**Self-levelling orchard work platform**

**Who needs it**
- Fruit growers on hillsides prune, pick and close hail nets from ladders. That is slow, and people fall.
- A machinery dealer buys the platform and sets it up for one grower's rows and bins, so row width and bin handling must suit that site without new parts.

**What it is**
- A self-propelled platform that carries people and fruit along the row, keeps its deck level, and takes bins aboard and sets them down at either end.

**Targets**
- Deck level on a 45% cross slope, or on 20% along the row.
- Deck payload 1,000 kg; 250 kg on any part that reaches out sideways; 350 kg lifted at each end.
- Floor no higher than 1.2 m when travelling, and at least 2.7 m when raised.
- Working floor of at least 3.3 × 2.1 m where the row allows it.
- At most 1.6 m wide driving straight and 5.2 m long when travelling.
- Empty mass under 3.3 t, for the trailer.
- Turning radius 2.5 m at the machine's middle, set for travel.
- 10 km/h between blocks.

**Must fit**
- Fruit bins 1,200 × 1,000 × 780 mm, with 110 mm high pockets underneath.

**Conditions**
- Mud, rain, spray residue and pressure washing; no mains supply in the orchard.
- Guard-rail loads to EN 280: two people leaning, 500 N each.
- People can be brought down with the engine dead.

**Making and cost**
- 60 machines a year; a mid-priced product.
- The maker is a steel fabricator. There is no money for dies, moulds or casting patterns, and no machine takes a whole frame.

---

I start with weight. At the brief's limit the machine and its payload come to 4.3 t, or 42 kN, so an even share is 10.5 kN a wheel. People and bins never stand in the middle, so each leg must hold well over that.

**Level the deck, or the whole machine?**

The cheap way is a plain chassis with a tilting deck on top. On 45% the wheels, 1,140 mm apart, then keep the machine upright only while its centre of gravity stays below 570 / 0.45 = 1.27 m, measured square to the ground. With about 1.9 t of deck and payload raised to 2.57 m, and 2.0 t below at 0.6 m, it lies at 1.56 m. That machine falls over. So the chassis itself must stay level, and every wheel needs its own height.

A vertical telescopic column would need its 575 mm of travel plus some 250 mm of guidance above a hub at 320 mm. That ends at 1.15 m, above the deck's floor. A trailing leg folds away under the frame instead. It is 465 mm long and swings from 15° up to 78° down: 465 × (sin 78° + sin 15°) = 575 mm. Over the track that levels 50%. Along the machine, with the wheels then 2,204 mm apart, it levels 26%. Both slopes draw on the same travel, so the two maxima can't be had together.

An 80/40 cylinder pulls each leg down through a 150 mm lever. At 160 bar it pulls 60 kN. The load asks most with the leg fully up, where the arm is 128 mm: 7.7 kNm, or 17 kN at the wheel. I use 17 kN for the leg. A holding valve is flanged to each barrel, so a burst hose can't drop a corner.

**Turning in a narrow row**

A steering knuckle outside each leg would push the tyres outward, and the width limit leaves only 77 mm a side. Instead each axle turns whole, on a 90 mm kingpin, with an acetal ring as its thrust face. Steering both axles 22° in opposite ways gives a 2.25 m radius with the legs set for travel. One steered axle would need about twice that.

A 63/30 cylinder gives 7.4 kNm at its worst lock. Dragging both tyres sideways at a friction of 0.5, with the legs fully down, takes 0.5 × 21 kN × 0.634 m = 6.7 kNm. That is for an even load; steering with a heavier end has to be tried. The price is that tyres sweep under the frame, so the base rails are narrow and their lower outer edges are bevelled by 50 mm.

**Power**

A battery would have to feed wheels, legs and lift all day without mains. I choose a 19.5 kW diesel and hydraulics for all 19 axes, since slow, heavy strokes suit cylinders. Each wheel has a 315 cm³ motor: 1.1 kNm at 250 bar, or 13.8 kN from four tyres. Climbing 20% takes 8.3 kN, and rolling through soft ground at a tenth of the weight another 4.2 kN. For speed the axles run in series: two motors at 100 rpm take 63 L/min of the pump's 75, which is 12 km/h. All four motors have spring-applied brakes.

**Raising a deck that bins cross**

A mast would stand in the bins' way, so a scissor goes under the deck. One stage of 2,300 mm arms, from 2.4° to 45°, rises 1,530 mm. A second stage adds arms and pins for height nobody asked for.

The flat start decides the cylinder. Deck, balconies, payload and half the scissor are about 2.03 t, which needs 2.03 × 9.81 × 2.3 = 46 kNm. A 100 mm bore at 160 bar pushes 126 kN. With its eye on the arm's centre line the lever is only 182 mm, or 23 kNm, and nothing moves. Horns put the eye 140 mm above that line; the lever becomes 461 mm and the torque 58 kNm.

Four sliding balconies enlarge the floor. The side ones hang on two 20 × 60 mm steel bars each, with cam followers in channels. Fully out, with 250 kg at the middle of the edge and its own weight, each bar takes at most about 1.25 kNm at the follower's hole: 1.25 kNm / 11,560 mm³ = 108 MPa. They are pushed out with only 10 bar, relieved at 12, so that a balcony that meets a post stalls at 1.5 kN.

Bins roll along tracks under the end guard rails, which clear a standing bin by 196 mm. At each end an arm carries two roller rails that reach under the bin. With the arm level, 350 kg at 1.42 m asks 4.9 kNm, plus at most 1.5 for its own weight; the cylinder gives at least 8.1. Tilting needs at most 2.9 kNm and has 3.3. Flat rails would make the machine more than 7 m long, so they fold upright for travel. A row of holes under the carriage beam sets the rails to the grower's bins.

**Sixty a year, without dies**

Nearly everything is laser-cut plate, folded plate or sawn section, MAG-welded in jigs. S355 carries the loads; S235 does for floors and light railings, though not for the end posts, and thin DC01 for covers. Welding pulls holes out of line, and no machine takes the frames, so pin holes and bush seats are reamed in line afterwards. Shim packs take up the welded widths. Removable pins are hardened 42CrMo4. All but the light balcony pins are kept from turning by a flat or a cross bolt, so that wear falls on replaceable bushes. The plastic sliding pieces made here are acetal, cut from plate or rod. Engine, pumps, cylinders, motors, valves, wheels and roller tracks are bought.

**Hoses**

The drive hoses run in cradles between the base rails, then down inside the legs, away from branches. A screwed cover in each leg gives a spanner room at the motor. Its hand hole is 100 × 64 mm with round ends, and no larger, because the overhung wheel twists the leg. The deck's three lines follow the scissor arms in saddles. Valve blocks on the axles and deck need only pressure, return and a bus cable.

**Assembly and service**

The chassis is welded and painted, then takes tanks, engine, pumps, valves and electrics. Each axle is built on the bench with its legs and lifted onto its kingpin. Scissor, deck, balconies, guards, tracks and bin lifts follow, then the hoses. A steel prop closes round the lift cylinder's rod for work under the deck. The suction strainer draws out sideways through the tank guard.

**Check against the brief**

- Slopes: met, 50% across or 26% along. At 26% along, the uphill leg heads clear flat ground by only about 40 mm, an estimate to be tested.
- Deck payload: the lift's torque is met, 58 kNm against 46. The strength of scissor and deck, and stability at full height, are to be tested; I estimate tipping at 0.19 g, so the controller holds a raised machine to 2 km/h.
- Balcony, 250 kg: to be tested. With the load at one end of the edge, the nearer slide bar carries more than all of it and reaches about 235 MPa, in S355. Two people leaning on the rail add 1.13 kNm, at worst all on that bar: 98 MPa more, close to yield. How the bars share it must be worked out first.
- Bin lifts, 350 kg: met in cylinder torque; structure to be tested.
- Floor height: met. It is 1.05 m at most when travelling. Raised, it stands 3.1 m up on the flat with the legs down, and 2.8 m over mid-track on the steepest cross slope. With the legs left in the travel position it reaches only 2.57 m, so they must go down first.
- Open floor: met in length and width, 3.74 × 2.42 m, but not as a full rectangle. It is a cross; its four corners stay open, behind chains. Chains give under a leaning body, so the guard there is missed: rigid rails 1.1 m high must replace them, on the corner posts, which rise that far over the balcony floor to take them. A removable rail must bar the gap left for bins under each end rail; how the rails stow, and whether the posts hold 1,000 N, has to be worked out. Filling the corners would take four more sliding floors: will the cross do for the buyer?
- Width: met, 1,445 mm driving straight. At full lock the tyres swing out further.
- Length: met, about 4.6 m with the rails upright.
- Mass: 2.9 t estimated, to be weighed.
- Turning: met in the travel position, 2.25 m. With all legs fully down it grows to 3.2 m.
- Speed: met by pump flow, 12 km/h, and on level ground by power: 4.2 kN at 10 km/h is 11.7 kW, of the engine's 19.5.
- Bins: met. The rails are 70 mm high where they enter the 110 mm pocket.
- Guard-rail load: 1,000 N on one side post gives 872 Nm / 3,970 mm³ = 220 MPa at its stop, in S355. A post 89 mm shorter would see only 197 MPa, but leave the side rail 1,011 mm over the balcony floor, short of the 1.1 m that EN 280 asks. Met there; missed at the corners and under the end rails, where only chains hang. It is missed too at one end of each side, where the railing slopes down to 0.6 m over its last 288 mm: the rigid corner rail must run on over that slope. The end posts fail as well: 1,000 N on one gives 1,142 Nm / 4,660 mm³ = 245 MPa at its upper bolt, and S235 yields at 235. They must be S355. The whole railing is to be tested.
- Engine dead: met from the ground, missed for anyone alone on the deck. A pull handle lowers the deck, so someone must be below. A lone picker would have to climb down, so a second handle on the deck must open the same valve, by a cable along the scissor. That the moving arms never tug the valve open has to be tried at every height.
- Site set-up: met without new parts. The floor slides from 1.32 to 2.42 m wide, and the bin rails shift in 50 mm steps.
- Mud, spray and washing: not shown. The controller's case is IP66 and the console's plug IP65, too little for a pressure washer close up. Both need shields or IP69K parts, then a wash trial.
- Cost: not costed; parts and hours must be priced before release.

One weak spot remains besides: the oil tank holds only 20 L, because the swinging tyres leave no more room, so the oil depends on its cooler. Its heat balance is still to be worked out.

The model that follows lacks the rigid rails at corners and ends, the S355 end posts, the shields or IP69K parts against washing, and the deck's own lowering handle. It isn't released until they are in.

design.py (build123d, millimetres) builds the pieces and their assembly, and ends with product, the parts list, where each made piece names the folder of its shop programs. Its other words: bodies: what moves as one, the first standing still; joins: how the copies of a body hold; joints: a tree, each at 0 in the pose drawn; loops: pins that close a linkage; rolls: how it runs on the floor; cables: drawn only; order: each copy with the way it comes from, and how far; show: about six seconds of the product at work; along: threaded on before the wire is fixed; carries: the load of its use; yearly: how many are made in a year; spec: the ratings, loads, sizes and flows of such a product; drives: what moves each axis; tools: tool points with their payload. Part 1 of 6:

FILE: design.py
"""Self-levelling orchard platform, 1.35 m class: two turntable axles, four trailing legs, a scissor deck with four balconies, a bin lift at each end."""

import math
from collections import defaultdict
from itertools import accumulate

from build123d import *

# Heights count from the chassis datum, which is the ground when the legs stand in their road position. The front is -y.

STEER = (-13, 20)
LEG_DROP = 60
ARM_RISE = (45, 34)
RAIL_LEAN = (3.5, -1.5)
BALCONY_OUT = (0, 160)

# ---- Ranges
STEER_LOCK = 22
LEG_RANGE = (-15, 78)  # the ends of the cylinder's stroke: 26 % along a slope, 50 % across it, with the full lock
LIFT_ANGLE = 45
ARM_RANGE, ARM_DOWN = (-38, 46), -35  # a bin lift stands in its balcony's way until it is lowered
TILT_RANGE = (28, 135)  # the carriage against the arm
SIDE_TRAVEL, END_TRAVEL = 550, 400
PARAPET_FOLD, GATE_SWING, LADDER_FOLD = 72.7, 90, 160  # a parapet folds inward, until its end bars stand on the deck

# ---- Stock: plate, and hollow sections as (width, height, wall)
SKIN, TREAD, WEB, STRAP, PLATE, THICK, SLAB = 2, 4, 6, 8, 12, 15, 25
CROSS, SPINE, SCISSOR, TIE = (60, 80, 6), (160, 120, 8), (60, 120, 6), (60, 60, 4)
DECK_BEAM, END_SLIDE, EDGE, FASCIA, SILL = (60, 100, 4), (40, 80, 4), (40, 60, 3), (50, 90, 4), (60, 40, 3)
END_POST, MAIN_POST, POST, BAR = (40, 40, 3), (35, 35, 4), (35, 35, 2.5), (30, 30, 2)
CARRIAGE, SLEEVE, HITCH = (80, 120, 6), (100, 140, 9), (90, 90, 6)
THRUST_TUBE, TORQUE_TUBE, STEER_POST = (160, 80, 6), (150, 50, 8), (90, 90, 8)
CHANNEL = (44, 69, 8)  # flange, height, wall: the track of a 52 mm cam follower
SLIDE_BAR, BEARER = (20, 60), (50, 30)  # width, height

# ---- Pivots: H8 holes, the play comes off the pin
PIN_PLAY, END_PLAY, PIN_TIP, PIN_HEAD = 0.08, 0.5, 4, (10, 6)  # the head: over the diameter, high
SHIM, SHIM_D = 2, {25: 35, 30: 42, 40: 50}  # welded forks hold +-2: a pack of shims fills the gap under each circlip, and at each end of a boss
PIN_FLAT, PIN_STOP = 0.5, (26, 10, 0.3)  # a flat on the head, outside the shank, lies against a welded block (length, width, gap)
COLLAR_L, CROSS_HOLE = 26, 10.5  # a cross bolt holds each scissor shaft in a welded collar
BIG_PIN, MID_PIN, SMALL_PIN = 40, 30, 25
CIRCLIP = {25: (23.9, 1.2, 3), 30: (28.6, 1.5, 3.5), 40: (37.5, 1.75, 4.4)}  # DIN 471: groove, thickness, width
BUSH_D, BUSH_L, BUSH_RIM, BUSH_LEAD, BUSH_PRESS = 46, 40, 3, 0.5, 0.08  # flanged bush for a 40 mm pin, in an H7 seat
BUSH_CLOSES, KING_CLOSES = 0.07, 0.1  # the bushes are bored E7, so much over size; pressing closes them to H8
NIPPLE, NIPPLE_HOLE = (8, 1), 14  # M8 x 1
BOSS_D, BOSS_BORE = 60, 42
CLEVIS_GAP, CLEVIS_REACH = 42, 55
SMALL_GAP, SMALL_REACH = 26, 35
LIFT_GAP = 52
WELD_FIT = 0.4  # a cut hole round a boss that is welded in

# ---- Index plunger with a bevelled pin, for parapets, gates and ladder
PLUNGER_PIN, PLUNGER_STROKE, PLUNGER_THREAD, PLUNGER_NOSE, PLUNGER_BOSS = 10, 12, 16, 26, (28, 18)

# ---- Chassis
RAIL, RAIL_X, RAIL_Z, RAIL_Y = (60, 100, STRAP), 305, 605, (-1540, 1130)
RAIL_TOP = RAIL_Z + RAIL[1]
RAIL_BEVEL, RAIL_BEND = 50, 15  # the rails' lower outer edge gives way to a raised tyre at full lock
CROSS_Y = (-1370, -740, 740)  # the last is the thrust tube
AXLE_Y, SPINE_END = 1000, 1400
SPINE_Z = RAIL_Z - SPINE[1] / 2
BAY_Y, BAY_X, PAN_Z, PAN_END, BAY_TOP, BAY_LEAN = 245, 680, 230, 575, 700, 6
FLOOR_Z = PAN_Z + WEB
GUARD = ((285, BAY_Y + WEB), (200, 600))
PANEL_H, PANEL_FLANGE, PANEL_SCREWS = 456, 32, (50, 240, 432)
LID_SKIRT, LATCH_Z, LID_SCREW_Y = 76, 435, 205
KINGPIN, KING_HUB, KING_BUSH, GUIDE_D, GUIDE_BORE = 90, 130, 100, 330, 200
KING_LEAD, KING_THREAD, KING_PRESS, KING_SHIM = 2, 24, 0.1, 3  # shims over the cap set the float, and take up the wear of the shoe
KING_SCREWS = [(28 * math.cos(a), 28 * math.sin(a)) for a in (0, math.pi / 2, math.pi, -math.pi / 2)]
GUIDE_SCREWS, GUIDE_HOLE = [(x, y) for x in (-94, 94) for y in (-94, 94)], (12.2, 16, 6.2)  # hole for a steel spacer, counterbore, its depth
SPACER_L = 6
SENSOR_AT, SENSOR_SCREWS = (480, 778), (-36, 36)
VALVE_Y, VALVE_SCREW_X, MANIFOLD_H = -1472, 120, 120

# ---- Power pack
CRANK_Z, BELL_X, MOUNT_H = 365, -250, 40
MOUNTS = [(x, y) for x in (-130, 130) for y in (-178, 178)]
PUMP_PILOT, PUMP_BOLTS = 101.6, 146  # SAE B two-bolt flange
COOLER_X, COOLER_SCREW_Y = 375, 150
DIVIDER, DIVIDER_AT, DIVIDER_SCREW_X = (160, 130, 90), (-500, -171), 55
DIVIDER_COILS = [(-58, -35), (-58, 35), (58, 0)]  # range, differential lock, brake release
SHELF_X, SHELF_Z, BATTERY, STRAP_SCREW_Y = -510, 484, (175, 278, 190), 168  # EN 50342 case L3
STRAP_W, BATTERY_PAD = 40, (4, 3)  # the rubber under the strap: free, squeezed
TANK, TANK_Y, TANK_SHEET, TANK_NECK = (370, 270, 218), 400, 3, (135, 70)
SUCTION, SUCTION_X, STRAINER_HOLE = (370, 315), -228, 120  # the strainer sits in the tank's left wall, and is drawn out through the guard
TAIL_PIPE, G34 = (30, 205), (26.44, 1.814)  # G3/4: major diameter, pitch
FLANGE_D, FLANGE_BORE, FLANGE_SCREWS, FILTER_AT = 110, 68, [(0, -45), (0, 45)], (120, 70)  # the same flange takes filter and strainer
TANK_DRAINS, SOCKET_L, FUEL_AT = [(-118, -90), (118, -90)], 20, (-150, 335)
SIGHT_GLASS, DRAIN_PLUG, BAFFLE_X = (0, 170), (-60, 26), 40
TANK_SCREWS = [(x, 152) for x in (-140, 140)]
BOX, BOX_Y, BOX_WALL = (190, 220, 62), -480, 4
BOARD, BOARD_HOLES, BOARD_Z = (160, 160, 1.6), [(x, y) for x in (-74, 74) for y in (-74, 74)], 12
PLUGS = {name: (42 * (k - 1.5), y) for y, names in ((58, ("Supply", "Ground", "Engine", "Rear bus")), (-58, ("Bank", "Front bus", "Deck bus", "Tilt")))
         for k, name in enumerate(names)}
SUPPLY_PEGS, GLAND_Z = [(PLUGS["Supply"][0] + s * 6.17, PLUGS["Supply"][1] + 3.175) for s in (-1, 1)], 40  # the pegs of a Molex Mega-Fit header
BOX_SCREWS, LID_SCREWS = [(0, -95), (0, 95)], [(x, y) for x in (-87, 87) for y in (-102, 102)]
TILT_SENSOR_Y, TILT_SCREW_X = -860, 32
# On the outer face of the right housing, clear of scissor and tyres: stop, key (off, deck, ground), deck up and down,
# right balcony in and out, and the pull handle that lowers the deck without power
GROUND_DEVICES = ["Stop button", "Key switch", "Selector", "Selector", "Lowering handle"]
GROUND_CONTROLS = [(-180 + 70 * k, 355) for k in range(len(GROUND_DEVICES))]
HAND_PUMP_AT, HAND_PUMP_SCREWS = (570, 302), [(-48, 0), (48, 0)]  # inside that housing: it raises the deck over a dead engine
LEVER_SLOT = (172, 228, 100, 384, 20)  # the pump's lever swings out through the panel
HOSE_PORT, PORT_SIZE = [(x, 545) for x in (-225, 225)], (45, 48, 23)  # half its width and height, its corners
STRIP, CRADLE_X, CRADLE_DEPTH = (30, 3), (148, 272), (22, 45)  # the hoses lie in folded strips
PROP, PROP_L, PROP_AT, PROP_SCREWS = (75, 65, 5), 420, (420, 470), (-150, 150)
PROP_BOLTS, PROP_SEAT = [(63, -90), (63, 90)], (-44, 238)  # the bolts pass under the rod; its seat on the lift horns: the way it faces, its length

# ---- Axle: origin on the steering axis, -y outboard
AXLE_TOP = RAIL_Z - SPINE[1] - 2 * PLATE
AXLE_BOTTOM, BEAM_FACE, BEAM_KNEE, BEAM_LIP, BEAM_BACK = 273, -522, 362, (-487, 285), -400
CHEEK_X, LEG_LUG_X, TAIL_Y = 171, 389, 315
TORQUE_AT = (BEAM_BACK + TORQUE_TUBE[0] / 2, 453)
BEAM_HALF = LEG_LUG_X + PLATE / 2
PIVOT_Y, PIVOT_Z, LUG_NOSE = -375, 238, 46
RAM_X, RAM_Z = 227, 300  # leg cylinders
STEER_ARM, STEER_Z, STEER_ANCHOR_Y = 215, 535, 560
ARM_LUG_X, ARM_PIVOT, ARM_FOOT = 90, (-725, 600), (-800, 432)
HITCH_Z, TAB_X = 312, 300
BLOCK, BLOCK_AT, BLOCK_SCREW_X = (116, 60, 60), (325, -445), 40  # a valve block on each end of the beam
PORT_PITCH = 34  # room for a spanner on G3/8 fittings
TEE, TEE_AT, TEE_SCREWS = (50, 70, 26), (-215, -120), [(-17, 0), (17, 0)]  # joins the motors' case drains, and apart from them their brakes
LEG_SENSOR_AT, LEG_SENSOR_SCREWS = (-462, 380), (-40, 40)
SENSOR_LEVER, SENSOR_LINK, SENSOR_STUD = 150, 200, (105, 10)  # the stud on the leg: radius, angle
LINK_X, LINK_PIN, LINK_W, STUD_D, STUD_THREAD = BEAM_HALF + 27, 8, 9, 18, 14

# ---- Leg: origin on its pivot, +y toward the hub
LEG, LEG_X, LEG_W, RING_D, RING_WALL = 465, 327, 100, 244, 12
LEG_BOSS_X = (CHEEK_X + LEG_LUG_X) / 2
LEG_HEAD, LEG_FACE = 62, -65
LEVER, LEVER_ANGLE = 150, 100
PORT_ANGLE, PORT_SPREAD, LEG_PORT, LEG_PORT_AT = 10, 13, (29, 33, 10), 330  # the hoses run inside the leg
MAIN_PORTS, PILOT_PORTS = (19, 44), (-24, 30)  # outward, and the hole for a socket spanner: two G1/2 lines; G1/4 drain and brake
HAND_HOLE, COVER_RIM = (100, 64), 24  # under a cover in the leg's back; short and round-ended, since the overhung wheel twists the leg
COVER_SCREWS = [(x, LEG_PORT_AT + y) for x in (-28, 28) for y in (-64, 64)]
MOTOR_PILOT, MOTOR_SEAT, MOTOR_PCD, MOTOR_BOLTS = 175, 175.3, 200, 6
WHEEL_PILOT, WHEEL_PCD, WHEEL_STUDS = 94, 140, 5  # standard five-stud hub 94 / 140
WHEEL_STUD, WHEEL_SEAT = (16, 1.5), (18.5, 26)  # M16 x 1.5; the rim's holes, and the mouth of their cone seats
TRACK, TYRE_D, TYRE_W, RIM_D, LUGS = 1140, 640, 305, 305, 17
HUB_FACE, DISC = 545, 8
RIDE = TYRE_D / 2 + LEG * math.sin(math.radians(LEG_DROP)) - PIVOT_Z

# ---- Bin lift: the arm's origin is on its pivot, the carriage's on the arm's tip
ARM, ARM_HALF, ARM_DEPTH, ARM_RAM = 720, 80, 42, (-600, -44)
TILT_FOOT, TILT_LEVER, TILT_EAR, BRACKET_X = -150, (116, 28), 29, 63  # the ears stay 8 under the rollers
TILT_RELIEF = (-22, 22, -475, -365, 15)  # a window in the arm's web, where the tilt cylinder dips at the end of its stroke
CARRIAGE_AT, CARRIAGE_L = (45, 140), 650
PAD_SCREWS = [(x, z) for x in (-36, 36) for z in (58, 124)]
ARM_VALVE_X, ARM_VALVE_SCREWS = (50, 78), [(-48, 200), (-48, 255)]
FORK_X, FORK_W, FORK_D, FORK_WALL, FORK_BEND, FORK_Z = 292, 90, 48, 6, 10, (-190, 1335)
FORK_BACK = CARRIAGE_AT[0] + SLEEVE[0] / 2
FORK_SCREWS = [(x, z) for x in (-19, 19) for z in (-20, 630, 1080, 1180)]
FORK_HOLE = 10  # ISO 273 coarse, for the pitch of the bought track
FORK_ROLLER, FORK_PITCH, FORK_ROLLERS, FORK_TOP = 40, 50, 27, 58
SHOE_HALF, SHOE_FOOT = 38, 1055  # a wear plate under the rail's end, on the track's last four screws
# The tip rocks on a bolt. Off the ground its nose hangs, and its tail stands 35 over the rollers, square against the bin;
# the ground lifts the nose, the tail sinks under the rollers, and the rail, 70 high, enters a bin's pocket of 110.
TIP_PIVOT, TIP_SWING, TIP_PLAY, TIP_RELIEF = (31, 1300), 24, 1, 16
TIP_TAIL, TIP_NOSE, TIP_AXLE, TIP_EYE = 95, 110, (-20, 135), 14  # from the pivot
TIP_ROLLER, TIP_HOLE, ROLLER_EDGE = (44, 66), 10.5, 2
ROLLER_SLEEVE, TIP_BORE = (14, 1.5), 14.5  # diameter, wall
INDEX_HOLE, INDEX_PITCH = 9, 50  # the rails are set to the bin by holes under the carriage beam
SLEEVE_L, HOOP, HOOP_BEND = 66, (54, 62, 8), 10
SLEEVE_BOLTS = [(-25, -27), (25, -27)]  # they take up the sleeve's play
WRAP, WRAP_Y, WRAP_Z, CLIP_Y = (34, 28), (-200, -480), -12, (-240, -440)  # the tilt cylinder's lines run up the arm's left side in a spiral wrap
CLIP_TAPS = [(y, WRAP_Z + 28) for y in CLIP_Y]

# ---- Scissor
SCISSOR_L, FIXED_Y = 2300, -1260
LOW_Z = RAIL_TOP + CHANNEL[1] / 2
SHUT_GAP = 96
SHUT_ANGLE = math.degrees(math.asin(SHUT_GAP / SCISSOR_L))
INNER_X, OUTER_X, EAR_X, DECK_EAR_X = 235, 375, (291, 319), 415
CENTRE_D, BRIDGE_AT, TIE_AT = 80, -300, (1090, 18)  # along the inner arm, from the centre pivot
LIFT_EYE, LIFT_FOOT = (155, 140), (1250, 675)
RUNWAY_Y = (300, 1100)
REST_PAD = (20, 100)
FOLLOWER_D, FOLLOWER_W, FOLLOWER_STUD, FINE_PITCH = 52, 25, 20, 1.5  # KR 52, stud M20 x 1.5
STUD_PLAIN, STUD_L, STUD_DEPTH = 20, 41, 46
SADDLE, SADDLES_AT = (48, 17), (-850, -420)  # they hold the hoses to the left arms

# ---- Deck
DECK_Z = LOW_Z + SHUT_GAP + CHANNEL[1] / 2
JOIST_Z = DECK_Z + DECK_BEAM[1]
TREAD_Z = JOIST_Z + CHANNEL[1]
DECK_HALF, DECK_END, BEAM_END, DECK_SHEET = 590, 1470, 1417, 3
DECK_TOP = TREAD_Z + DECK_SHEET
GUIDE_Y, JOIST_Y, END_TUBE_Y = (900, -750), (530, 200), 1385
EDGE_WEB, EDGE_WEB_LOW = 1248, 935  # half its length, its lower edge: it carries the rim of the deck's floor
EDGE_NOTCHES = [(-752, -652), (35, 175), (802, 902)]  # for a balcony's slide bars and its cylinder
DRAIN_SLOT, DRAIN_PITCH = (100, 8), 75  # all floors are slotted along their span, and gritted, for drainage and grip
DECK_DRAINS, END_DRAINS, BALCONY_DRAINS = (95, 300, 430, 630, 990, 1130, 1340), (130, 270, 410), (120, 250, 380, 510)  # the rows of slots
CORNER_POST, CORNER_TOP = (DECK_HALF + MAIN_POST[0] / 2, 1387.5), 2147  # behind each end post, where the floors of two open balconies meet
PEDESTAL_W, PAD_L = 100, 80  # under the tracks' inner ends
TRACK_X, TRACK_L, TRACK_W, TRACK_H = 465, 1985, 80, 55
TRACK_Z = DECK_TOP + BEARER[1]
TRACK_ROLLER, TRACK_PITCH, TRACK_ROLLERS = 48, 65, 30
TRACK_SCREWS, GUIDE_TABS, GUIDE_SCREW_Z = (20, 1450), (150, 995, 1710), 30
GUIDE_SLOT = (11, 6.6)  # the middle tab's hole places a guide; slots in the outer two take up the pitch of the bought track
TRACK_TOP, BEARER_THREAD = 72, 16
GUIDE_L, GUIDE_Z, GUIDE_FLARE = 1930, (TRACK_H + 6, 100), (160, 40)  # the flare, long and wide, takes a bin that lies 45 off the middle
BIN, BIN_Y, SKID = (1000, 1200, 780), 645, (74, 1190)
LATCH_BOLT, LATCH_STROKE, LATCH_L = (32, 14), 24, 42  # a bin pushes it aside on its way in, and it springs out behind the skid
LATCH_WING = (44, 6, 32)  # pulled out of its slot and turned, the wing rests on the collar and holds the bolt open
BIN_STOPS = [(BIN_Y + s * (SKID[1] / 2 + 2 + LATCH_BOLT[0] / 2), 84) for s in (-1, 1)]
DECK_BLOCK, DECK_VALVE_AT = (140, 60, 60), (-140, -582)

# ---- Side balcony: +x outboard, the gate toward +y
EDGE_X, EDGE_HALF, BALCONY_TOP, BALCONY_SHEET = 640, 1345, DECK_TOP + 4.5, 5
FLOOR_EDGE, FLOOR_SLOT = 5, 14  # the slot passes the pedestal, and stops a 15 mm ball (EN 280)
FLOOR_END = (605, 1365)  # inside the parapet's brackets the floor runs on to the corner posts
GLIDE, GLIDES_Y = (30, 70, 3), (200, 530, 870, 1235)  # under the floor's inner edge, on smooth lanes of the deck: they bear when a load bends it down
SLIDE_X, SLIDE_ROLLERS, SLIDE_GAP, JAW = (-540, 620), (-500, 0), 4, (20, 32)  # the bar's jaw is welded to the floor and under the edge tube
SIDE_RAM_Y = sum(GUIDE_Y) / 2  # midway between the bars
SIDE_PAD, SIDE_PAD_X, SIDE_PAD_PLAY = (40, 12, 16, 70), -440, 0.3  # a bar's tail runs on the channel's web: the pad's diameter, height, thread, stud
BAR_GUIDE, BAR_PLAY, BAR_GUIDE_Z = (38, 937, 1030), 0.5, 951  # an acetal fork in the channel's mouth holds one bar sideways; the other floats
PARAPET_X, HINGE_Z, CATCH_Z, STOP_Z, POST_SLEEVE = 645, 1100, 1225, 1262, 20
HINGE_D, HINGE_GAP, CATCH_BORE = 16, 3.5, 11  # shims fill the gap
POST_Y = EDGE_HALF - HINGE_GAP - POST[1] / 2
POST_FOOT, LOW_RAIL_Z, MID_RAIL_Z, TOP_RAIL_Z = 1075, 1185, 1608, 2134  # the top rail ends 1.1 m over the balcony's floor (EN 280)
KNEE_Z, KNEE_ANGLE, GATE_Y, GATE_BARS = 1635, 30, (770, 1278), (1240, 1652)
SHOULDER_Y = -POST_Y + (TOP_RAIL_Z - KNEE_Z) * math.tan(math.radians(KNEE_ANGLE))
END_BAR, TOE_SCREWS, BUFFER = 350, (-1220, -610, 0, 610, 1220), (10, 20)  # the buffer: its head, its stem
GATE_GAP, GATE_STRAP, GATE_CATCH_Z = 4, (35, STRAP), 1560  # hinges, strap
GATE_Z = (GATE_BARS[0] - POST[1] / 2, TOP_RAIL_Z - POST[1] / 2 - 8)
GATE_HINGE, GATE_AXIS, GATE_HINGES_Z = (16, 45), (-POST[0] / 2 - 8, (GATE_Y[1] + POST_Y) / 2), (1350, 1840)  # a knuckle: diameter, length
LADDER_W, LADDER_STILE, RUNGS = 380, (40, PLATE), (270, 585)  # on the right balcony, under the gate; let down, it slopes out past the tyre
LADDER_BACK = EDGE_X + EDGE[0] / 2 + STRAP
LADDER_AT, LADDER_CATCH = (LADDER_BACK + END_PLAY + LADDER_STILE[0] / 2, sum(GATE_Y) / 2, 990), 40

# ---- End balcony: -y outboard
FASCIA_TOP, END_SLIDE_L, END_FLOOR_L = TREAD_Z - TREAD - 2, 900, 560
FASCIA_BACK, SILL_Z, SLIDE_Z = FASCIA[0] - DECK_END, FASCIA_TOP - FASCIA[1] - SILL[1], DECK_Z + DECK_BEAM[1] / 2
END_POST_X, END_POST_Y, END_TOP, END_BOLTS = 624, -1450, 2160, (928, 998)
POST_SCREWS = (1950, 2125)  # screws in the posts close the vent holes of the welded frames
CRUSH_TUBE = (16, 2.5)  # diameter, wall
LINER, LINER_WINDOW, LINER_HOLE = (50.4, 90.4, 20), (43, 81), 6.2  # the window's side play takes up the spacing of two welded frames
LINERS_AT = (BEAM_END - 12, -FASCIA_BACK - END_SLIDE_L + 15)  # in the beam's mouth, on the slide's tail
CHAIN_Z, CHAIN_WIRE, CHAIN_PITCH, EYE_REACH, EYE_RIM = 1950, 5, 35, 13, 9.5
SIDE_CHAINS, END_CHAINS = (1370, MID_RAIL_Z, CHAIN_Z), (MID_RAIL_Z, CHAIN_Z - 60)  # from a corner post along the floors' edges; a track is the end's toe guard
CHAIN_SLACK = 10  # with the balcony run out

# ---- Console: it is welded to the front rail
CONSOLE_X, CONSOLE_W, CONSOLE_FRONT, CONSOLE_Z = -337, 262, -1730, (2292, 2410)
DESK_ANGLE, DESK_TOP_Y, DESK_L = 40, -1690, 176
DISPLAY_AT, JOYSTICK_AT, BUTTONS = (-5, -50), (94, -135), [(-100, -45), (-90, -145), (-35, -145), (20, -145)]
SOCKET_Z = 2040
BUTTON_D = 22  # IEC 60947 panel hole 22.3
SHIELD, SHIELD_SCREWS = (450, 550), [(-105, 2388), (105, 2388)]  # it hangs from its top edge, and bends over a passing bin

# ---- Cylinders: bore, rod, barrel, closed length, stroke, pin, width of the base eye and of the rod eye
RAMS = {
    "Leg": (80, 40, 95, 494, 210, MID_PIN, 41, 41),
    "Steering": (63, 30, 73, 480, 168, MID_PIN, 41, 41),
    "Arm": (80, 45, 95, 436, 248, BIG_PIN, 143, 43),
    "Tilt": (70, 30, 80, 478, 198, MID_PIN, 41, 113),
    "Lift": (100, 50, 115, 1236, 772, BIG_PIN, 51, 51),
    "Side": (40, 25, 50, 890, SIDE_TRAVEL, SMALL_PIN, 25, 25),
    "End": (40, 25, 50, 855, END_TRAVEL, SMALL_PIN, 25, 25),
}
HOLDING, HOLDING_AT, HOLDING_SCREWS = (70, 90, 36), 130, [(x, y) for x in (-27, 27) for y in (-28, 28)]  # on the leg and tilt cylinders
ROD_GUIDE = (85, 240)  # the lift cylinder's long gland: diameter, length
WORK_BAR, RELIEF_BAR, DRIVE_BAR, MOTOR_CC = 160, 190, 250, 315
BALCONY_BAR = (25, 30)  # reduced, and relieved
# A side balcony is pushed out with less. Against a post it stalls at 1.5 kN: its railing yields at 1.55 if one of its posts takes it all, and the raised machine tips at 3.9.
SIDE_BAR = (10, 12)

# ---- Pins: diameter, grip
PINS = {
    "Balcony pin": (SMALL_PIN, SMALL_GAP + 2 * STRAP),
    "Clevis pin": (MID_PIN, CLEVIS_GAP + 2 * PLATE),
    "Tilt pin": (MID_PIN, 2 * BRACKET_X + PLATE),
    "Lift pin": (BIG_PIN, LIFT_GAP + 2 * THICK),
    "Arm tip pin": (BIG_PIN, 2 * ARM_HALF),
    "Arm foot pin": (BIG_PIN, 2 * ARM_LUG_X + PLATE),
    "Leg pin": (BIG_PIN, LEG_LUG_X - CHEEK_X + PLATE),
}
SHAFTS = {"Base shaft": (BIG_PIN, 2 * EAR_X[1] + PLATE), "Scissor shaft": (BIG_PIN, 2 * DECK_EAR_X + PLATE)}

# ---- Bushed bosses: outside diameter, length
BUSHED = 2 * (BUSH_RIM + SHIM) + END_PLAY
BOSSES = {
    "Leg boss": (BOSS_D + 20, LEG_LUG_X - CHEEK_X - PLATE - BUSHED),
    "Arm boss": (BOSS_D, 2 * ARM_LUG_X - PLATE - BUSHED),
    "Bracket boss": (BOSS_D, 2 * (ARM_HALF - STRAP) - BUSHED),
    "Base tube": (BOSS_D, 2 * EAR_X[0] - PLATE - BUSHED),
    "Centre tube": (CENTRE_D, 2 * OUTER_X - SCISSOR[0] - 10 - BUSHED),
    "Top tube": (BOSS_D, 2 * DECK_EAR_X - PLATE - BUSHED),
}

X, Y, Z = Vector(1, 0, 0), Vector(0, 1, 0), Vector(0, 0, 1)
SIDES = (-1, 1)
CUT = Mode.SUBTRACT


# ======================================================================== Sketches

def polar(radius, degrees):
    return radius * math.cos(math.radians(degrees)), radius * math.sin(math.radians(degrees))


def bolt_circle(pcd, count, start=0):
    return [polar(pcd / 2, start + 360 * k / count) for k in range(count)]


def eye(x, y, radius):
    """A corner of an outline that runs round the centre (x, y)."""
    return x, y, radius, "centre"


def mirrored(half):
    """The corners of an outline's right half, and their mirror images."""
    return half + [(-c[0], *c[1:]) for c in reversed(half)]


def rectangle(x0, x1, y0, y1, radius=0):
    return [(x0, y0, radius), (x1, y0, radius), (x1, y1, radius), (x0, y1, radius)]


def contour(corners):
    """A face through corners (x, y), (x, y, fillet) or eye(x, y, radius)."""
    points, rounds = [Vector(*c[:2]) for c in corners], []
    sense = 1e-9 + sum(a.cross(b).Z for a, b in zip(points, points[1:] + points[:1]))
    for k, corner in enumerate(corners):
        back, on = ((points[j % len(points)] - points[k]).normalized() for j in (k - 1, k + 1))
        radius = corner[2] if len(corner) > 2 else 0
        inward = (back + on).normalized() * (radius / math.sin(math.radians(back.get_angle(on) / 2))) if len(corner) == 3 else Vector()
        rounds.append((points[k] + inward, math.copysign(radius, sense if len(corner) == 4 else on.cross(back).Z)))
    lines = []
    for (a, ra), (b, rb) in zip(rounds, rounds[1:] + rounds[:1]):
        way = (b - a).normalized().rotate(Axis.Z, -math.degrees(math.asin((rb - ra) / (b - a).length)))
        lines.append((a + way.cross(Z) * ra, b + way.cross(Z) * rb, way))
    edges = []
    for (a, b, way), (c, _, _) in zip(lines, lines[1:] + lines[:1]):
        edges += [Edge.make_line(a, b)] + ([Edge.make_tangent_arc(b, way, c)] if (c - b).length > 1e-6 else [])
    face = Face(Wire(edges))
    return face if face.normal_at().Z > 0 else -face


def outline(plane, corners, holes=(), windows=()):
    """A sketch: one contour, less holes (x, y, diameter) and windows (contours)."""
    with BuildSketch(plane) as sketch:
        add(contour(corners))
        for x, y, d in holes:
            with Locations((x, y)):
                Circle(d / 2, mode=CUT)
        if windows:
            add([contour(w) for w in windows], mode=CUT)
    return sketch.sketch


def circles(plane, spots, d):
    with BuildSketch(plane) as sketch:
        with Locations(*spots):
            Circle(d / 2)
    return sketch.sketch


def ring(plane, d, bore, holes=()):
    with BuildSketch(plane) as sketch:
        Circle(d / 2)
        for x, y, size in [(0, 0, bore)] * bool(bore) + list(holes):
            with Locations((x, y)):
                Circle(size / 2, mode=CUT)
    return sketch.sketch


def sized(spots, d):
    return [(x, y, d) for x, y in spots]


def hollow(plane, w, h, wall):
    """A cold-formed hollow section, EN 10219."""
    with BuildSketch(plane) as sketch:
        RectangleRounded(w, h, 2 * wall)
        RectangleRounded(w - 2 * wall, h - 2 * wall, wall, mode=CUT)
    return sketch.sketch


def folded(plane, path, t, radius):
    """The section of a bent sheet; the metal lies to the left of the path."""
    points = [Vector(*p) for p in path]
    normals = [Z.cross((b - a).normalized()) for a, b in zip(points, points[1:])]
    near, far = [], []
    for p, m, n in zip(points, normals[:1] + normals, normals + normals[-1:]):
        q, turn = p + (m + n) * (t / (1 + m.dot(n))), m.cross(n).Z
        radii = (0, 0) if abs(turn) < 1e-9 else (radius + t, radius) if turn > 0 else (radius, radius + t)
        near.append((p.X, p.Y, radii[0]))
        far.append((q.X, q.Y, radii[1]))
    return outline(plane, near + far[::-1])


def lathe(points):
    """Half the section (radius, z) of a round piece."""
    return outline(Plane.XZ, points)


def hexagon(plane, flats):
    with BuildSketch(plane) as sketch:
        RegularPolygon(flats / 2, 6, major_radius=False)
    return sketch.sketch


def block(x0, x1, y0, y1, z, radius=0):
    """A rectangle at the height z, to extrude upward."""
    return outline(Plane.XY.offset(z), rectangle(x0, x1, y0, y1, radius))


def across(y):
    """The plane of x and z at that y; its normal is -y."""
    return Plane.XZ.offset(-y)


def cut_tube(plane, section, length):
    with BuildPart() as tube:
        extrude(hollow(plane, *section), length / 2, both=True)
    return tube.part


def mitred_tube(section, length, start, end, holes=()):
    """A tube along z from 0; an end at a positive angle is longer on the +y side. holes: (plane, spots, diameter)."""
    with BuildPart() as tube:
        extrude(hollow(Plane.XY.offset(-section[1]), *section), length + 2 * section[1])
        split(bisect_by=Plane((0, 0, 0), z_dir=Z.rotate(Axis.X, -start)), keep=Keep.TOP)
        split(bisect_by=Plane((0, 0, length), z_dir=Z.rotate(Axis.X, end)), keep=Keep.BOTTOM)
        for hole in holes:
            extrude(circles(*hole), section[1], both=True, mode=CUT)
    return tube.part


def sleeve(d, bore, length, lead=1):
    """Half the section of a sleeve with broken edges, centred on z = 0."""
    r, b, z = d / 2, bore / 2, length / 2
    return lathe([(b + lead, -z), (r - lead, -z), (r, lead - z), (r, z - lead), (r - lead, z), (b + lead, z), (b, z - lead), (b, lead - z)])


# ======================================================================== Pins, bosses and lugs

def grooved_end(d, seat):
    """(radius, z) from the seat of a DIN 471 circlip to the pin's end."""
    groove, clip, _ = CIRCLIP[d]
    r, land = (d - PIN_PLAY) / 2, seat + clip + 0.1
    return [(r, seat), (groove / 2, seat), (groove / 2, land), (r, land), (r, land + PIN_TIP - 1), (r - 1, land + PIN_TIP), (0, land + PIN_TIP)]


def pin(name, flat=True):
    """A headed pin, centred on its grip; the head is toward -z, its flat toward +y."""
    d, grip = PINS[name]
    head, z = (d + PIN_HEAD[0]) / 2, -grip / 2
    with BuildPart() as p:
        revolve(lathe([(0, z - PIN_HEAD[1]), (head - 1, z - PIN_HEAD[1]), (head, z + 1 - PIN_HEAD[1]), (head, z), ((d - PIN_PLAY) / 2, z)]
                      + grooved_end(d, grip / 2 + SHIM)), Axis.Z)
        if flat:
            extrude(block(-head, head, d / 2 + PIN_FLAT, d, z), -PIN_HEAD[1], mode=CUT)
    return p.part


def shaft(name):
    """A long pin, centred on its grip; toward -z it runs on into a collar."""
    d, grip = SHAFTS[name]
    with BuildPart() as p:
        extrude(ring(Plane.XY.offset(grip / 2 + PIN_TIP), d - PIN_PLAY, 0), -grip - PIN_TIP - COLLAR_L)
        chamfer(p.edges().filter_by(GeomType.CIRCLE), 1)
        extrude(circles(Plane.XZ, [(0, -(grip + COLLAR_L) / 2)], CROSS_HOLE), d, both=True, mode=CUT)
    return p.part


def make_pin_stop():
    with BuildPart() as p:
        extrude(block(-PIN_STOP[0] / 2, PIN_STOP[0] / 2, 0, PIN_STOP[1], 0), STRAP)
    return p.part


def make_shaft_collar():
    with BuildPart() as p:
        revolve(sleeve(BOSS_D, BIG_PIN, COLLAR_L), Axis.Z)
        extrude(ring(Plane.XZ, CROSS_HOLE, 0), BOSS_D, both=True, mode=CUT)
    return p.part


def make_balcony_pin():
    return pin("Balcony pin", flat=False)


def make_clevis_pin():
    return pin("Clevis pin")


def make_tilt_pin():
    return pin("Tilt pin")


def make_lift_pin():
    return pin("Lift pin")


def make_arm_tip_pin():
    return pin("Arm tip pin")


def make_arm_foot_pin():
    return pin("Arm foot pin")


def make_leg_pin():
    return pin("Leg pin")


def make_base_shaft():
    return shaft("Base shaft")


def make_scissor_shaft():
    return shaft("Scissor shaft")


def bushed_boss(name):
    """Hollow bar with a bush seat in each end."""
    d, length = BOSSES[name]
    z, seat = length / 2, BUSH_D / 2
    end = [(BOSS_BORE / 2, z - BUSH_L - 1.2), (seat, z - BUSH_L), (seat, z - BUSH_LEAD), (seat + BUSH_LEAD, z), (d / 2, z)]
    with BuildPart() as p:
        revolve(lathe(end + [(r, -z) for r, z in reversed(end)]), Axis.Z)
    return p.part


def make_leg_boss():
    """A nipple feeds grease into the room between its bushes."""
    with BuildPart() as p:
        add(bushed_boss("Leg boss"))
        extrude(circles(Plane.YZ, [(0, LEG_X - LEG_BOSS_X)], NIPPLE[0]), BOSS_D, mode=CUT)
    return p.part


def make_arm_boss():
    return bushed_boss("Arm boss")


def make_bracket_boss():
    return bushed_boss("Bracket boss")


def make_base_tube():
    return bushed_boss("Base tube")


def make_centre_tube():
    return bushed_boss("Centre tube")


def make_top_tube():
    return bushed_boss("Top tube")


def make_plunger_boss():
    """Welded on, M16 x 1.5."""
    with BuildPart() as p:
        extrude(ring(Plane.XY, PLUNGER_BOSS[0], PLUNGER_THREAD), PLUNGER_BOSS[1])
    return p.part


def make_clevis_lug():
    with BuildPart() as p:
        extrude(outline(Plane.XY, [(-CLEVIS_REACH, -40), eye(0, 0, 34), (-CLEVIS_REACH, 40)], [(0, 0, MID_PIN)]), PLATE / 2, both=True)
    return p.part


def make_small_lug():
    with BuildPart() as p:
        extrude(outline(Plane.XY, [(-SMALL_REACH, -21), eye(0, 0, 22), (-SMALL_REACH, 21)], [(0, 0, SMALL_PIN)]), STRAP / 2, both=True)
    return p.part


# ======================================================================== Chassis

def make_base_rail():
    """Top, outer side and bevel of the right rail; its web closes it to a box."""
    w, h = RAIL[0] / 2, RAIL[1] / 2
    run = RAIL[0] - RAIL[2] * (1 + math.sqrt(0.5))
    path = [(w - run, RAIL_BEVEL - h - run), (w, RAIL_BEVEL - h), (w, h), (-w, h)]
    with BuildPart() as p:
        extrude(folded(Plane.XZ, path, RAIL[2], RAIL_BEND), (RAIL_Y[1] - RAIL_Y[0]) / 2, both=True)
    return p.part


def make_rail_web():
    half, h = (RAIL_Y[1] - RAIL_Y[0]) / 2, RAIL[1] / 2
    with BuildPart() as p:
        extrude(outline(Plane.YZ.offset(-RAIL[0] / 2), rectangle(-half, half, -h, h - RAIL[2])), RAIL[2])
    return p.part


def make_cross_tube():
    return cut_tube(Plane.YZ, CROSS, 2 * RAIL_X - RAIL[0])


def make_thrust_tube():
    """Takes the lift cylinder's thrust from the rear spine to the base rails."""
    return cut_tube(Plane.YZ, THRUST_TUBE, 2 * RAIL_X - RAIL[0])


def make_foot_plate():
    """Spreads the load of the lift feet to the spine's corners."""
    with BuildPart() as p:
        extrude(block(-72, 72, -70, SPINE_END - LIFT_FOOT[0], 0, 8), THICK)
    return p.part


def make_anchor_plate():
    """The same for a steering cylinder's lugs, on the spine's side."""
    with BuildPart() as p:
        extrude(outline(Plane.YZ, rectangle(-80, 80, -52, 52, 8)), THICK)
    return p.part


def spine(taps):
    """Its origin is on the kingpin; +y is inboard."""
    with BuildPart() as p:
        extrude(hollow(across(AXLE_Y - BAY_Y - WEB), *SPINE), SPINE_END - BAY_Y - WEB)
        extrude(ring(Plane.XY, KINGPIN, 0), SPINE[1], both=True, mode=CUT)
        if taps:
            extrude(circles(Plane.XY, taps, 6), SPINE[1], mode=CUT)
    return p.part


def make_front_spine():
    return spine([(x, y + BOX_Y + AXLE_Y) for x, y in BOX_SCREWS] + [(s * TILT_SCREW_X, TILT_SENSOR_Y + AXLE_Y) for s in SIDES])


def make_rear_spine():
    return spine([])


def make_kingpin():
    """From its lower end, which takes the cap's screws."""
    r, top = (KINGPIN - PIN_PLAY) / 2, RAIL_Z + 8 - KING_FOOT
    with BuildPart() as p:
        revolve(lathe([(0, 0), (r - KING_LEAD, 0), (r, KING_LEAD), (r, top - KING_LEAD), (r - KING_LEAD, top), (0, top)]), Axis.Z)
        extrude(circles(Plane.XY, KING_SCREWS, 12), KING_THREAD, mode=CUT)
        extrude(circles(Plane.XY, KING_SCREWS, 10.2), KING_THREAD + 6, mode=CUT)
    return p.part


def make_thrust_disc():
    with BuildPart() as p:
        extrude(ring(Plane.XY, GUIDE_D, KINGPIN + WELD_FIT), PLATE)
    return p.part


def make_king_cap():
    with BuildPart() as p:
        extrude(ring(Plane.XY, KING_HUB, 0, sized(KING_SCREWS, 13.5)), THICK)
    return p.part


def make_front_plate():
    half = RAIL_X + RAIL[0] / 2
    with BuildPart() as p:
        extrude(outline(Plane.XZ, rectangle(-half, half, 0, 150, 8), [(x, 52, 40) for x in (-280, -130, 130, 280)]), PLATE / 2, both=True)
    return p.part


def make_valve_shelf():
    """Its two ears pass the spine's end and lap under the first cross tube."""
    half, notch = VALVE_SCREW_X + 22, SPINE[0] / 2 + 10
    corners = mirrored([(half, RAIL_Y[0] - VALVE_Y - STRAP, 5), (half, CROSS_Y[0] - VALVE_Y, 5), (notch, CROSS_Y[0] - VALVE_Y, 5),
                        (notch, -SPINE_END - VALVE_Y - 10, 5)])
    with BuildPart() as p:
        extrude(outline(Plane.XY, corners, [(s * VALVE_SCREW_X, 0, 11) for s in SIDES]), WEB)
    return p.part


def make_base_ear():
    """Carries the scissor's lower shaft; the lowered deck rests on its top. Origin on the shaft."""
    foot, front, top = RAIL_TOP - LOW_Z, RAIL_Y[0] - FIXED_Y, DECK_Z - LOW_Z
    with BuildPart() as p:
        extrude(outline(Plane.YZ, [(front, foot), (80, foot), (35, 45, 25), (-62, 45, 15), (-85, top, 8), (-185, top, 15), (front, 18)], [(0, 0, BIG_PIN)]),
                PLATE / 2, both=True)
    return p.part


def channel(length, section=CHANNEL):
    """Along y, with its back on x = 0 and open toward +x."""
    flange, high, wall = section
    with BuildPart() as p:
        extrude(outline(Plane.XZ, rectangle(0, flange, -high / 2, high / 2)), length / 2, both=True)
        extrude(outline(Plane.XZ, rectangle(wall, flange + 1, wall - high / 2, high / 2 - wall)), length, both=True, mode=CUT)
    return p.part


def make_hose_cradle():
    """Under a cross tube, whose underside lies on z = 0; the drive hoses lie in its deep end."""
    (near, far), (shallow, deep) = CRADLE_X, CRADLE_DEPTH
    with BuildPart() as p:
        extrude(folded(Plane.XZ, [(far, 0), (far, -deep), (near, -shallow), (near, 0), (near - 30, 0)], STRIP[1], STRIP[1]), STRIP[0] / 2, both=True)
    return p.part


def make_service_prop():
    """Laid over the lift cylinder's rod and bolted shut under it, it holds the empty deck a metre up."""
    with BuildPart() as p:
        add(channel(PROP_L, PROP))
        extrude(circles(Plane.YZ, [(y, 0) for y in PROP_SCREWS], 13.5), PROP[2], mode=CUT)
        extrude(circles(Plane.XY, PROP_BOLTS, CROSS_HOLE), PROP[1], both=True, mode=CUT)
    return p.part


def make_runway():
    return channel(RUNWAY_Y[1] - RUNWAY_Y[0])


def make_rest_pad():
    """The lowered deck's runway rests on it."""
    half, high = REST_PAD[1] / 2, (SHUT_GAP - CHANNEL[1]) / 2
    with BuildPart() as p:
        extrude(outline(Plane.YZ, rectangle(-half, half, -high, high)), REST_PAD[0] / 2, both=True)
    return p.part


def make_lift_foot():
    foot = RAIL_Z + THICK - LIFT_FOOT[1]
    with BuildPart() as p:
        extrude(outline(Plane.YZ, [(-48, foot), (135, foot), eye(0, 0, 48)], [(0, 0, BIG_PIN)]), THICK / 2, both=True)
    return p.part


def bay_edge(z):
    return BAY_X - (z - PAN_Z) * math.tan(math.radians(BAY_LEAN))


PANEL = Location((BAY_X, 0, PAN_Z), (0, -BAY_LEAN, 0))  # the outer face of the right housing


def hose_port(x, y, size, more=0):
    w, h, r = (v + more for v in size)
    return rectangle(x - w, x + w, y - h, y + h, r)


def bulkhead(more, ports):
    """The end wall of both housings and of the engine bay."""
    rail = RAIL_X + RAIL[0] / 2
    screws = [(PANEL * Pos(-PANEL_FLANGE + 12, 0, z)).position for z in PANEL_SCREWS]
    corners = mirrored([(bay_edge(FLOOR_Z), FLOOR_Z), (bay_edge(BAY_TOP), BAY_TOP, 5), (rail + 1, BAY_TOP, 5),
                        (rail + 1, RAIL_Z + RAIL_BEVEL + 1), (rail - RAIL_BEVEL, RAIL_Z)])
    with BuildPart() as p:
        extrude(outline(Plane.XZ, corners, [(s * v.X, v.Z, 7) for v in screws for s in SIDES] + more, [hose_port(x, z, PORT_SIZE) for x, z in ports]),
                WEB / 2, both=True)
    return p.part


REAR_PORTS = HOSE_PORT + [(SUCTION_X - 6, SUCTION[1])]


def make_front_bulkhead():
    return bulkhead([(*FUEL_AT, 30)], HOSE_PORT)


def make_rear_bulkhead():
    return bulkhead([(PROP_AT[0], PROP_AT[1] + z, 13.5) for z in PROP_SCREWS] + [(HAND_PUMP_AT[0] + x, HAND_PUMP_AT[1] + z, 9) for x, z in HAND_PUMP_SCREWS],
                    REAR_PORTS)


def make_belly_pan():
    (x0, y0), (x1, _) = GUARD
    edge = bay_edge(FLOOR_Z)
    corners = mirrored([(x1 + 22, -PAN_END, 10), (x0 + 16, -y0, 8), (edge, -y0, 4), (edge, y0, 4), (x0 + 16, y0, 8), (x1 + 22, PAN_END, 10)])
    holes = sized(MOUNTS + [(COOLER_X, s * COOLER_SCREW_Y) for s in SIDES] + [(DIVIDER_AT[0] + s * DIVIDER_SCREW_X, DIVIDER_AT[1]) for s in SIDES], 11)
    holes += sized([(x, s * (TANK_Y + y)) for x, y in TANK_SCREWS for s in SIDES], 11) + [(*TAIL_PIPE, 50)]
    with BuildPart() as p:
        extrude(outline(Plane.XY, corners, holes, [rectangle(-125, 185, -100, 100, 25)]), WEB)
    return p.part


def guard(holes):
    long = math.dist(*GUARD) - 2
    with BuildPart() as p:
        extrude(outline(Plane.XZ, [(0, 0), (long, 0), (long - 12, 110, 40), (245, 246, 40), (0, 354)], holes), WEB / 2, both=True)
    return p.part


def make_guard():
    return guard([])


def make_strainer_guard():
    (_, near), (_, far) = GUARD
    return guard([(math.dist(*GUARD) * (SUCTION[0] - near - 1) / (far - near), SUCTION[1] - FLOOR_Z, STRAINER_HOLE)])


def make_battery_shelf():
    half = BATTERY[0] / 2 + END_PLAY + TREAD
    with BuildPart() as p:
        extrude(folded(Plane.XZ, [(-half, 36), (-half, 0), (half, 0), (half, 36)], TREAD, TREAD), BAY_Y, both=True)
        extrude(circles(Plane.XY, [(0, s * STRAP_SCREW_Y) for s in SIDES], 9), TREAD, mode=CUT)
    return p.part


def make_battery_strap():
    half, high = BATTERY[1] / 2 + END_PLAY, BATTERY[2] + BATTERY_PAD[1]
    with BuildPart() as p:
        extrude(folded(Plane.YZ, [(-STRAP_SCREW_Y - 15, 0), (-half, 0), (-half, high), (half, high), (half, 0), (STRAP_SCREW_Y + 15, 0)], SKIN, SKIN),
                STRAP_W / 2, both=True)
        extrude(circles(Plane.XY, [(0, s * STRAP_SCREW_Y) for s in SIDES], 9), SKIN, mode=CUT)
    return p.part


def make_sensor_bracket():
    """Origin at the middle of the sensor."""
    root = RAIL_X + RAIL[0] / 2 - SENSOR_AT[0]
    with BuildPart() as p:
        extrude(outline(Plane.XZ, [(root, -68), (root + 20, -52, 10), (48, -52, 5), (48, 52, 5), (-48, 52, 5), (-48, -38, 5), (root, -38)],
                        [(x, z, 6.6) for x in SENSOR_SCREWS for z in SENSOR_SCREWS]), STRAP / 2, both=True)
    return p.part

def housing_panel(vents):
    """Its outer face lies on x = 0; its flanges are screwed to the bulkheads."""
    with BuildPart() as p:
        extrude(folded(Plane.XY.offset(12), [(-PANEL_FLANGE, -BAY_Y), (0, -BAY_Y), (0, BAY_Y), (-PANEL_FLANGE, BAY_Y)], SKIN, SKIN), PANEL_H - 6)
        extrude(circles(Plane.XZ, [(12 - PANEL_FLANGE, z) for z in PANEL_SCREWS], 4.9), BAY_Y, both=True, mode=CUT)
        extrude(circles(Plane.YZ, [(s * LID_SCREW_Y, LATCH_Z) for s in SIDES], 4.9), -SKIN, mode=CUT)
        extrude(circles(Plane.YZ, [(0, LATCH_Z)], 14), -SKIN, mode=CUT)
        with BuildSketch(Plane.YZ):
            for y, z, long in vents:
                with Locations((y, z)):
                    SlotOverall(long, 10)
        extrude(amount=-SKIN, mode=CUT)
    return p.part


def make_pump_panel():
    return housing_panel([(0, 250 + dz, round(2 * math.sqrt(98 ** 2 - dz ** 2))) for dz in range(-88, 89, 22)])


def make_cooler_panel():
    """It carries the ground controls."""
    with BuildPart() as p:
        add(housing_panel([(y, z, 112) for y in (-160, -34, 92) for z in range(40, 320, 18)]))
        extrude(circles(Plane.YZ, GROUND_CONTROLS, BUTTON_D + 0.3), -SKIN, mode=CUT)
        extrude(outline(Plane.YZ, rectangle(*LEVER_SLOT)), -SKIN, mode=CUT)
    return p.part


def make_housing_lid():
    """In the panel's frame: a top, and a skirt over the panel."""
    top = (BAY_TOP - PAN_Z) / math.cos(math.radians(BAY_LEAN))
    back = polar(bay_edge(BAY_TOP) - RAIL_X - RAIL[0] / 2 - 3, 180 - BAY_LEAN)
    half = BAY_Y + WEB
    with BuildPart() as p:
        extrude(folded(Plane.XZ, [(back[0], top + back[1]), (0, top), (0, top - LID_SKIRT)], SKIN, SKIN), half, both=True)
        fillet(p.edges().filter_by(Axis.X).group_by(Axis.Z)[0], 18)
        extrude(circles(Plane.YZ, [(s * LID_SCREW_Y, LATCH_Z) for s in SIDES], 7), SKIN, mode=CUT)
        extrude(circles(Plane.YZ, [(0, LATCH_Z)], 14), SKIN, mode=CUT)
    return p.part


def make_tank_tray():
    """The oil tank's floor and sides; the floor runs on to take two bolts."""
    w, l, h = TANK
    with BuildPart() as p:
        extrude(folded(across(l / 2 + 32), [(-w / 2, h + 4), (-w / 2, 0), (w / 2, 0), (w / 2, h + 4)], TANK_SHEET, TANK_SHEET), l + 38)
        extrude(circles(Plane.XY, TANK_SCREWS, 11), TANK_SHEET, mode=CUT)
        extrude(circles(Plane.YZ, [(SUCTION[0] - TANK_Y, SUCTION[1] - FLOOR_Z)], FLANGE_BORE), -w, mode=CUT)
    return p.part


def make_tank_hood():
    w, l, h = TANK
    half = w / 2 - TANK_SHEET
    with BuildPart() as p:
        extrude(folded(Plane.YZ, [(l / 2, TANK_SHEET), (l / 2, h), (-l / 2, h), (-l / 2, TANK_SHEET)], TANK_SHEET, TANK_SHEET), half, both=True)
        fillet(p.edges().filter_by(Axis.Y).group_by(Axis.Z)[0], TANK_SHEET + 0.2)
        extrude(circles(Plane.XY.offset(h), [FILTER_AT], FLANGE_BORE), -TANK_SHEET, mode=CUT)
        extrude(circles(Plane.XY.offset(h), TANK_DRAINS, 32), -TANK_SHEET, mode=CUT)
        extrude(circles(across(l / 2), [SIGHT_GLASS, DRAIN_PLUG], 32), TANK_SHEET, mode=CUT)
    return p.part


def make_tank_baffle():
    """Between return and suction: the oil rises over it, and gives up its air."""
    half = TANK[1] / 2 - 8
    with BuildPart() as p:
        extrude(outline(Plane.YZ, rectangle(-half, half, 0, 140, 10)), TANK_SHEET / 2, both=True)
    return p.part


def make_tank_socket():
    """Weld-on socket, G3/4."""
    with BuildPart() as p:
        extrude(ring(Plane.XY, 42, G34[0]), SOCKET_L / 2, both=True)
    return p.part


def make_filter_flange():
    with BuildPart() as p:
        extrude(ring(Plane.XY, FLANGE_D, FLANGE_BORE, sized(FLANGE_SCREWS, 8)), PLATE)
    return p.part


def make_controller_board():
    with BuildPart() as p:
        extrude(outline(Plane.XY, rectangle(-BOARD[0] / 2, BOARD[0] / 2, -BOARD[1] / 2, BOARD[1] / 2), sized(BOARD_HOLES, 3.2) + sized(SUPPLY_PEGS, 3)),
                BOARD[2])
    return p.part


# ======================================================================== Axle

UNDER_TOP, OVER_BOTTOM = AXLE_TOP - PLATE, AXLE_BOTTOM + PLATE
HUB_Z = (AXLE_BOTTOM - 8, AXLE_TOP + 5)
KING_FOOT = HUB_Z[0] - 5 - KING_SHIM - END_PLAY
BEAM_SLOPE = math.atan2(BEAM_LIP[0] - BEAM_FACE, BEAM_KNEE - BEAM_LIP[1])
BEAM_SHEET, BEAM_BEND = 12, 26
TORQUE_BACK, TORQUE_LOW = TORQUE_AT[0] + TORQUE_TUBE[0] / 2, TORQUE_AT[1] - TORQUE_TUBE[1] / 2
BLOCK_SCREWS = [(s * BLOCK_AT[0] + k * BLOCK_SCREW_X, BLOCK_AT[1]) for s in SIDES for k in SIDES]
TEE_TAPS = [(TEE_AT[0] + x, TEE_AT[1] + y) for x, y in TEE_SCREWS]
SENSOR_TAPS = [(LEG_SENSOR_AT[0], LEG_SENSOR_AT[1] + z) for z in LEG_SENSOR_SCREWS]
# What lies inside the beam follows its bends, and hangs down round the leg pin.
INSIDE_BEAM = [eye(PIVOT_Y, PIVOT_Z, LUG_NOSE),
               (BEAM_LIP[0] + BEAM_SHEET * math.cos(BEAM_SLOPE), BEAM_LIP[1] + BEAM_SHEET * math.sin(BEAM_SLOPE)),
               (BEAM_FACE + BEAM_SHEET, BEAM_KNEE + BEAM_SHEET * math.tan(BEAM_SLOPE / 2), BEAM_BEND + 3),
               (BEAM_FACE + BEAM_SHEET, AXLE_TOP - BEAM_SHEET, BEAM_BEND + 3)]


def make_axle_beam():
    with BuildPart() as p:
        extrude(folded(Plane.YZ, [(BEAM_BACK, AXLE_TOP), (BEAM_FACE, AXLE_TOP), (BEAM_FACE, BEAM_KNEE), BEAM_LIP], BEAM_SHEET, BEAM_BEND), BEAM_HALF, both=True)
        extrude(circles(Plane.XY.offset(AXLE_TOP), BLOCK_SCREWS, 9), -BEAM_SHEET, mode=CUT)
    return p.part


def make_axle_cheek():
    corners = [(BEAM_BACK, AXLE_TOP - BEAM_SHEET), (BEAM_BACK, TORQUE_LOW), (TORQUE_BACK, TORQUE_LOW), (TORQUE_BACK, UNDER_TOP), (TAIL_Y, UNDER_TOP),
               (TAIL_Y, OVER_BOTTOM), (PIVOT_Y + 70, OVER_BOTTOM, 10)] + INSIDE_BEAM
    with BuildPart() as p:
        extrude(outline(Plane.YZ, corners, [(PIVOT_Y, PIVOT_Z, BIG_PIN)]), PLATE / 2, both=True)
    return p.part


def make_torque_tube():
    """Closes the open beam against the twist of the leg lugs."""
    return cut_tube(Plane.YZ, TORQUE_TUBE, 2 * LEG_LUG_X - PLATE)


def make_leg_lug():
    top = TORQUE_LOW + TORQUE_TUBE[1] + 2
    corners = [(BEAM_BACK, AXLE_TOP - BEAM_SHEET), (BEAM_BACK, top, 5), (TORQUE_BACK + 6, top, 10), (TORQUE_BACK + 6, TORQUE_LOW - 10, 20),
               (PIVOT_Y + 58, 300)]
    with BuildPart() as p:
        extrude(outline(Plane.YZ, corners + INSIDE_BEAM, [(PIVOT_Y, PIVOT_Z, BIG_PIN)] + sized(SENSOR_TAPS, 6)), PLATE / 2, both=True)
    return p.part


def make_axle_top():
    """One ear carries the steering post, the other the tee block."""
    half, ear = CHEEK_X + PLATE / 2 + 10, STEER_ARM + 55
    corners = mirrored([(half, TORQUE_BACK), (half, -215, 20), (ear, -160, 20), (ear, -20, 20), (half, 40, 30), (half, TAIL_Y)])
    with BuildPart() as p:
        extrude(outline(Plane.XY, corners, [(0, 0, KING_HUB + WELD_FIT)] + sized(GUIDE_SCREWS, 8) + sized(TEE_TAPS, 6)), PLATE)
    return p.part


def make_axle_bottom():
    half = CHEEK_X
    with BuildPart() as p:
        extrude(outline(Plane.XY, rectangle(-half, half, PIVOT_Y + 85, TAIL_Y, 5), [(0, 0, KING_HUB + WELD_FIT)]), PLATE)
    return p.part


def make_axle_tail():
    half = RAM_X + 45
    with BuildPart() as p:
        extrude(outline(Plane.XZ, mirrored([(half, RAM_Z - 52, 10), (half, RAM_Z + 55, 20), (CHEEK_X + 25, AXLE_TOP - 4, 10)])), SLAB / 2, both=True)
    return p.part


def make_axle_hub():
    with BuildPart() as p:
        revolve(sleeve(KING_HUB, KING_BUSH, HUB_Z[1] - HUB_Z[0]), Axis.Z)
    return p.part
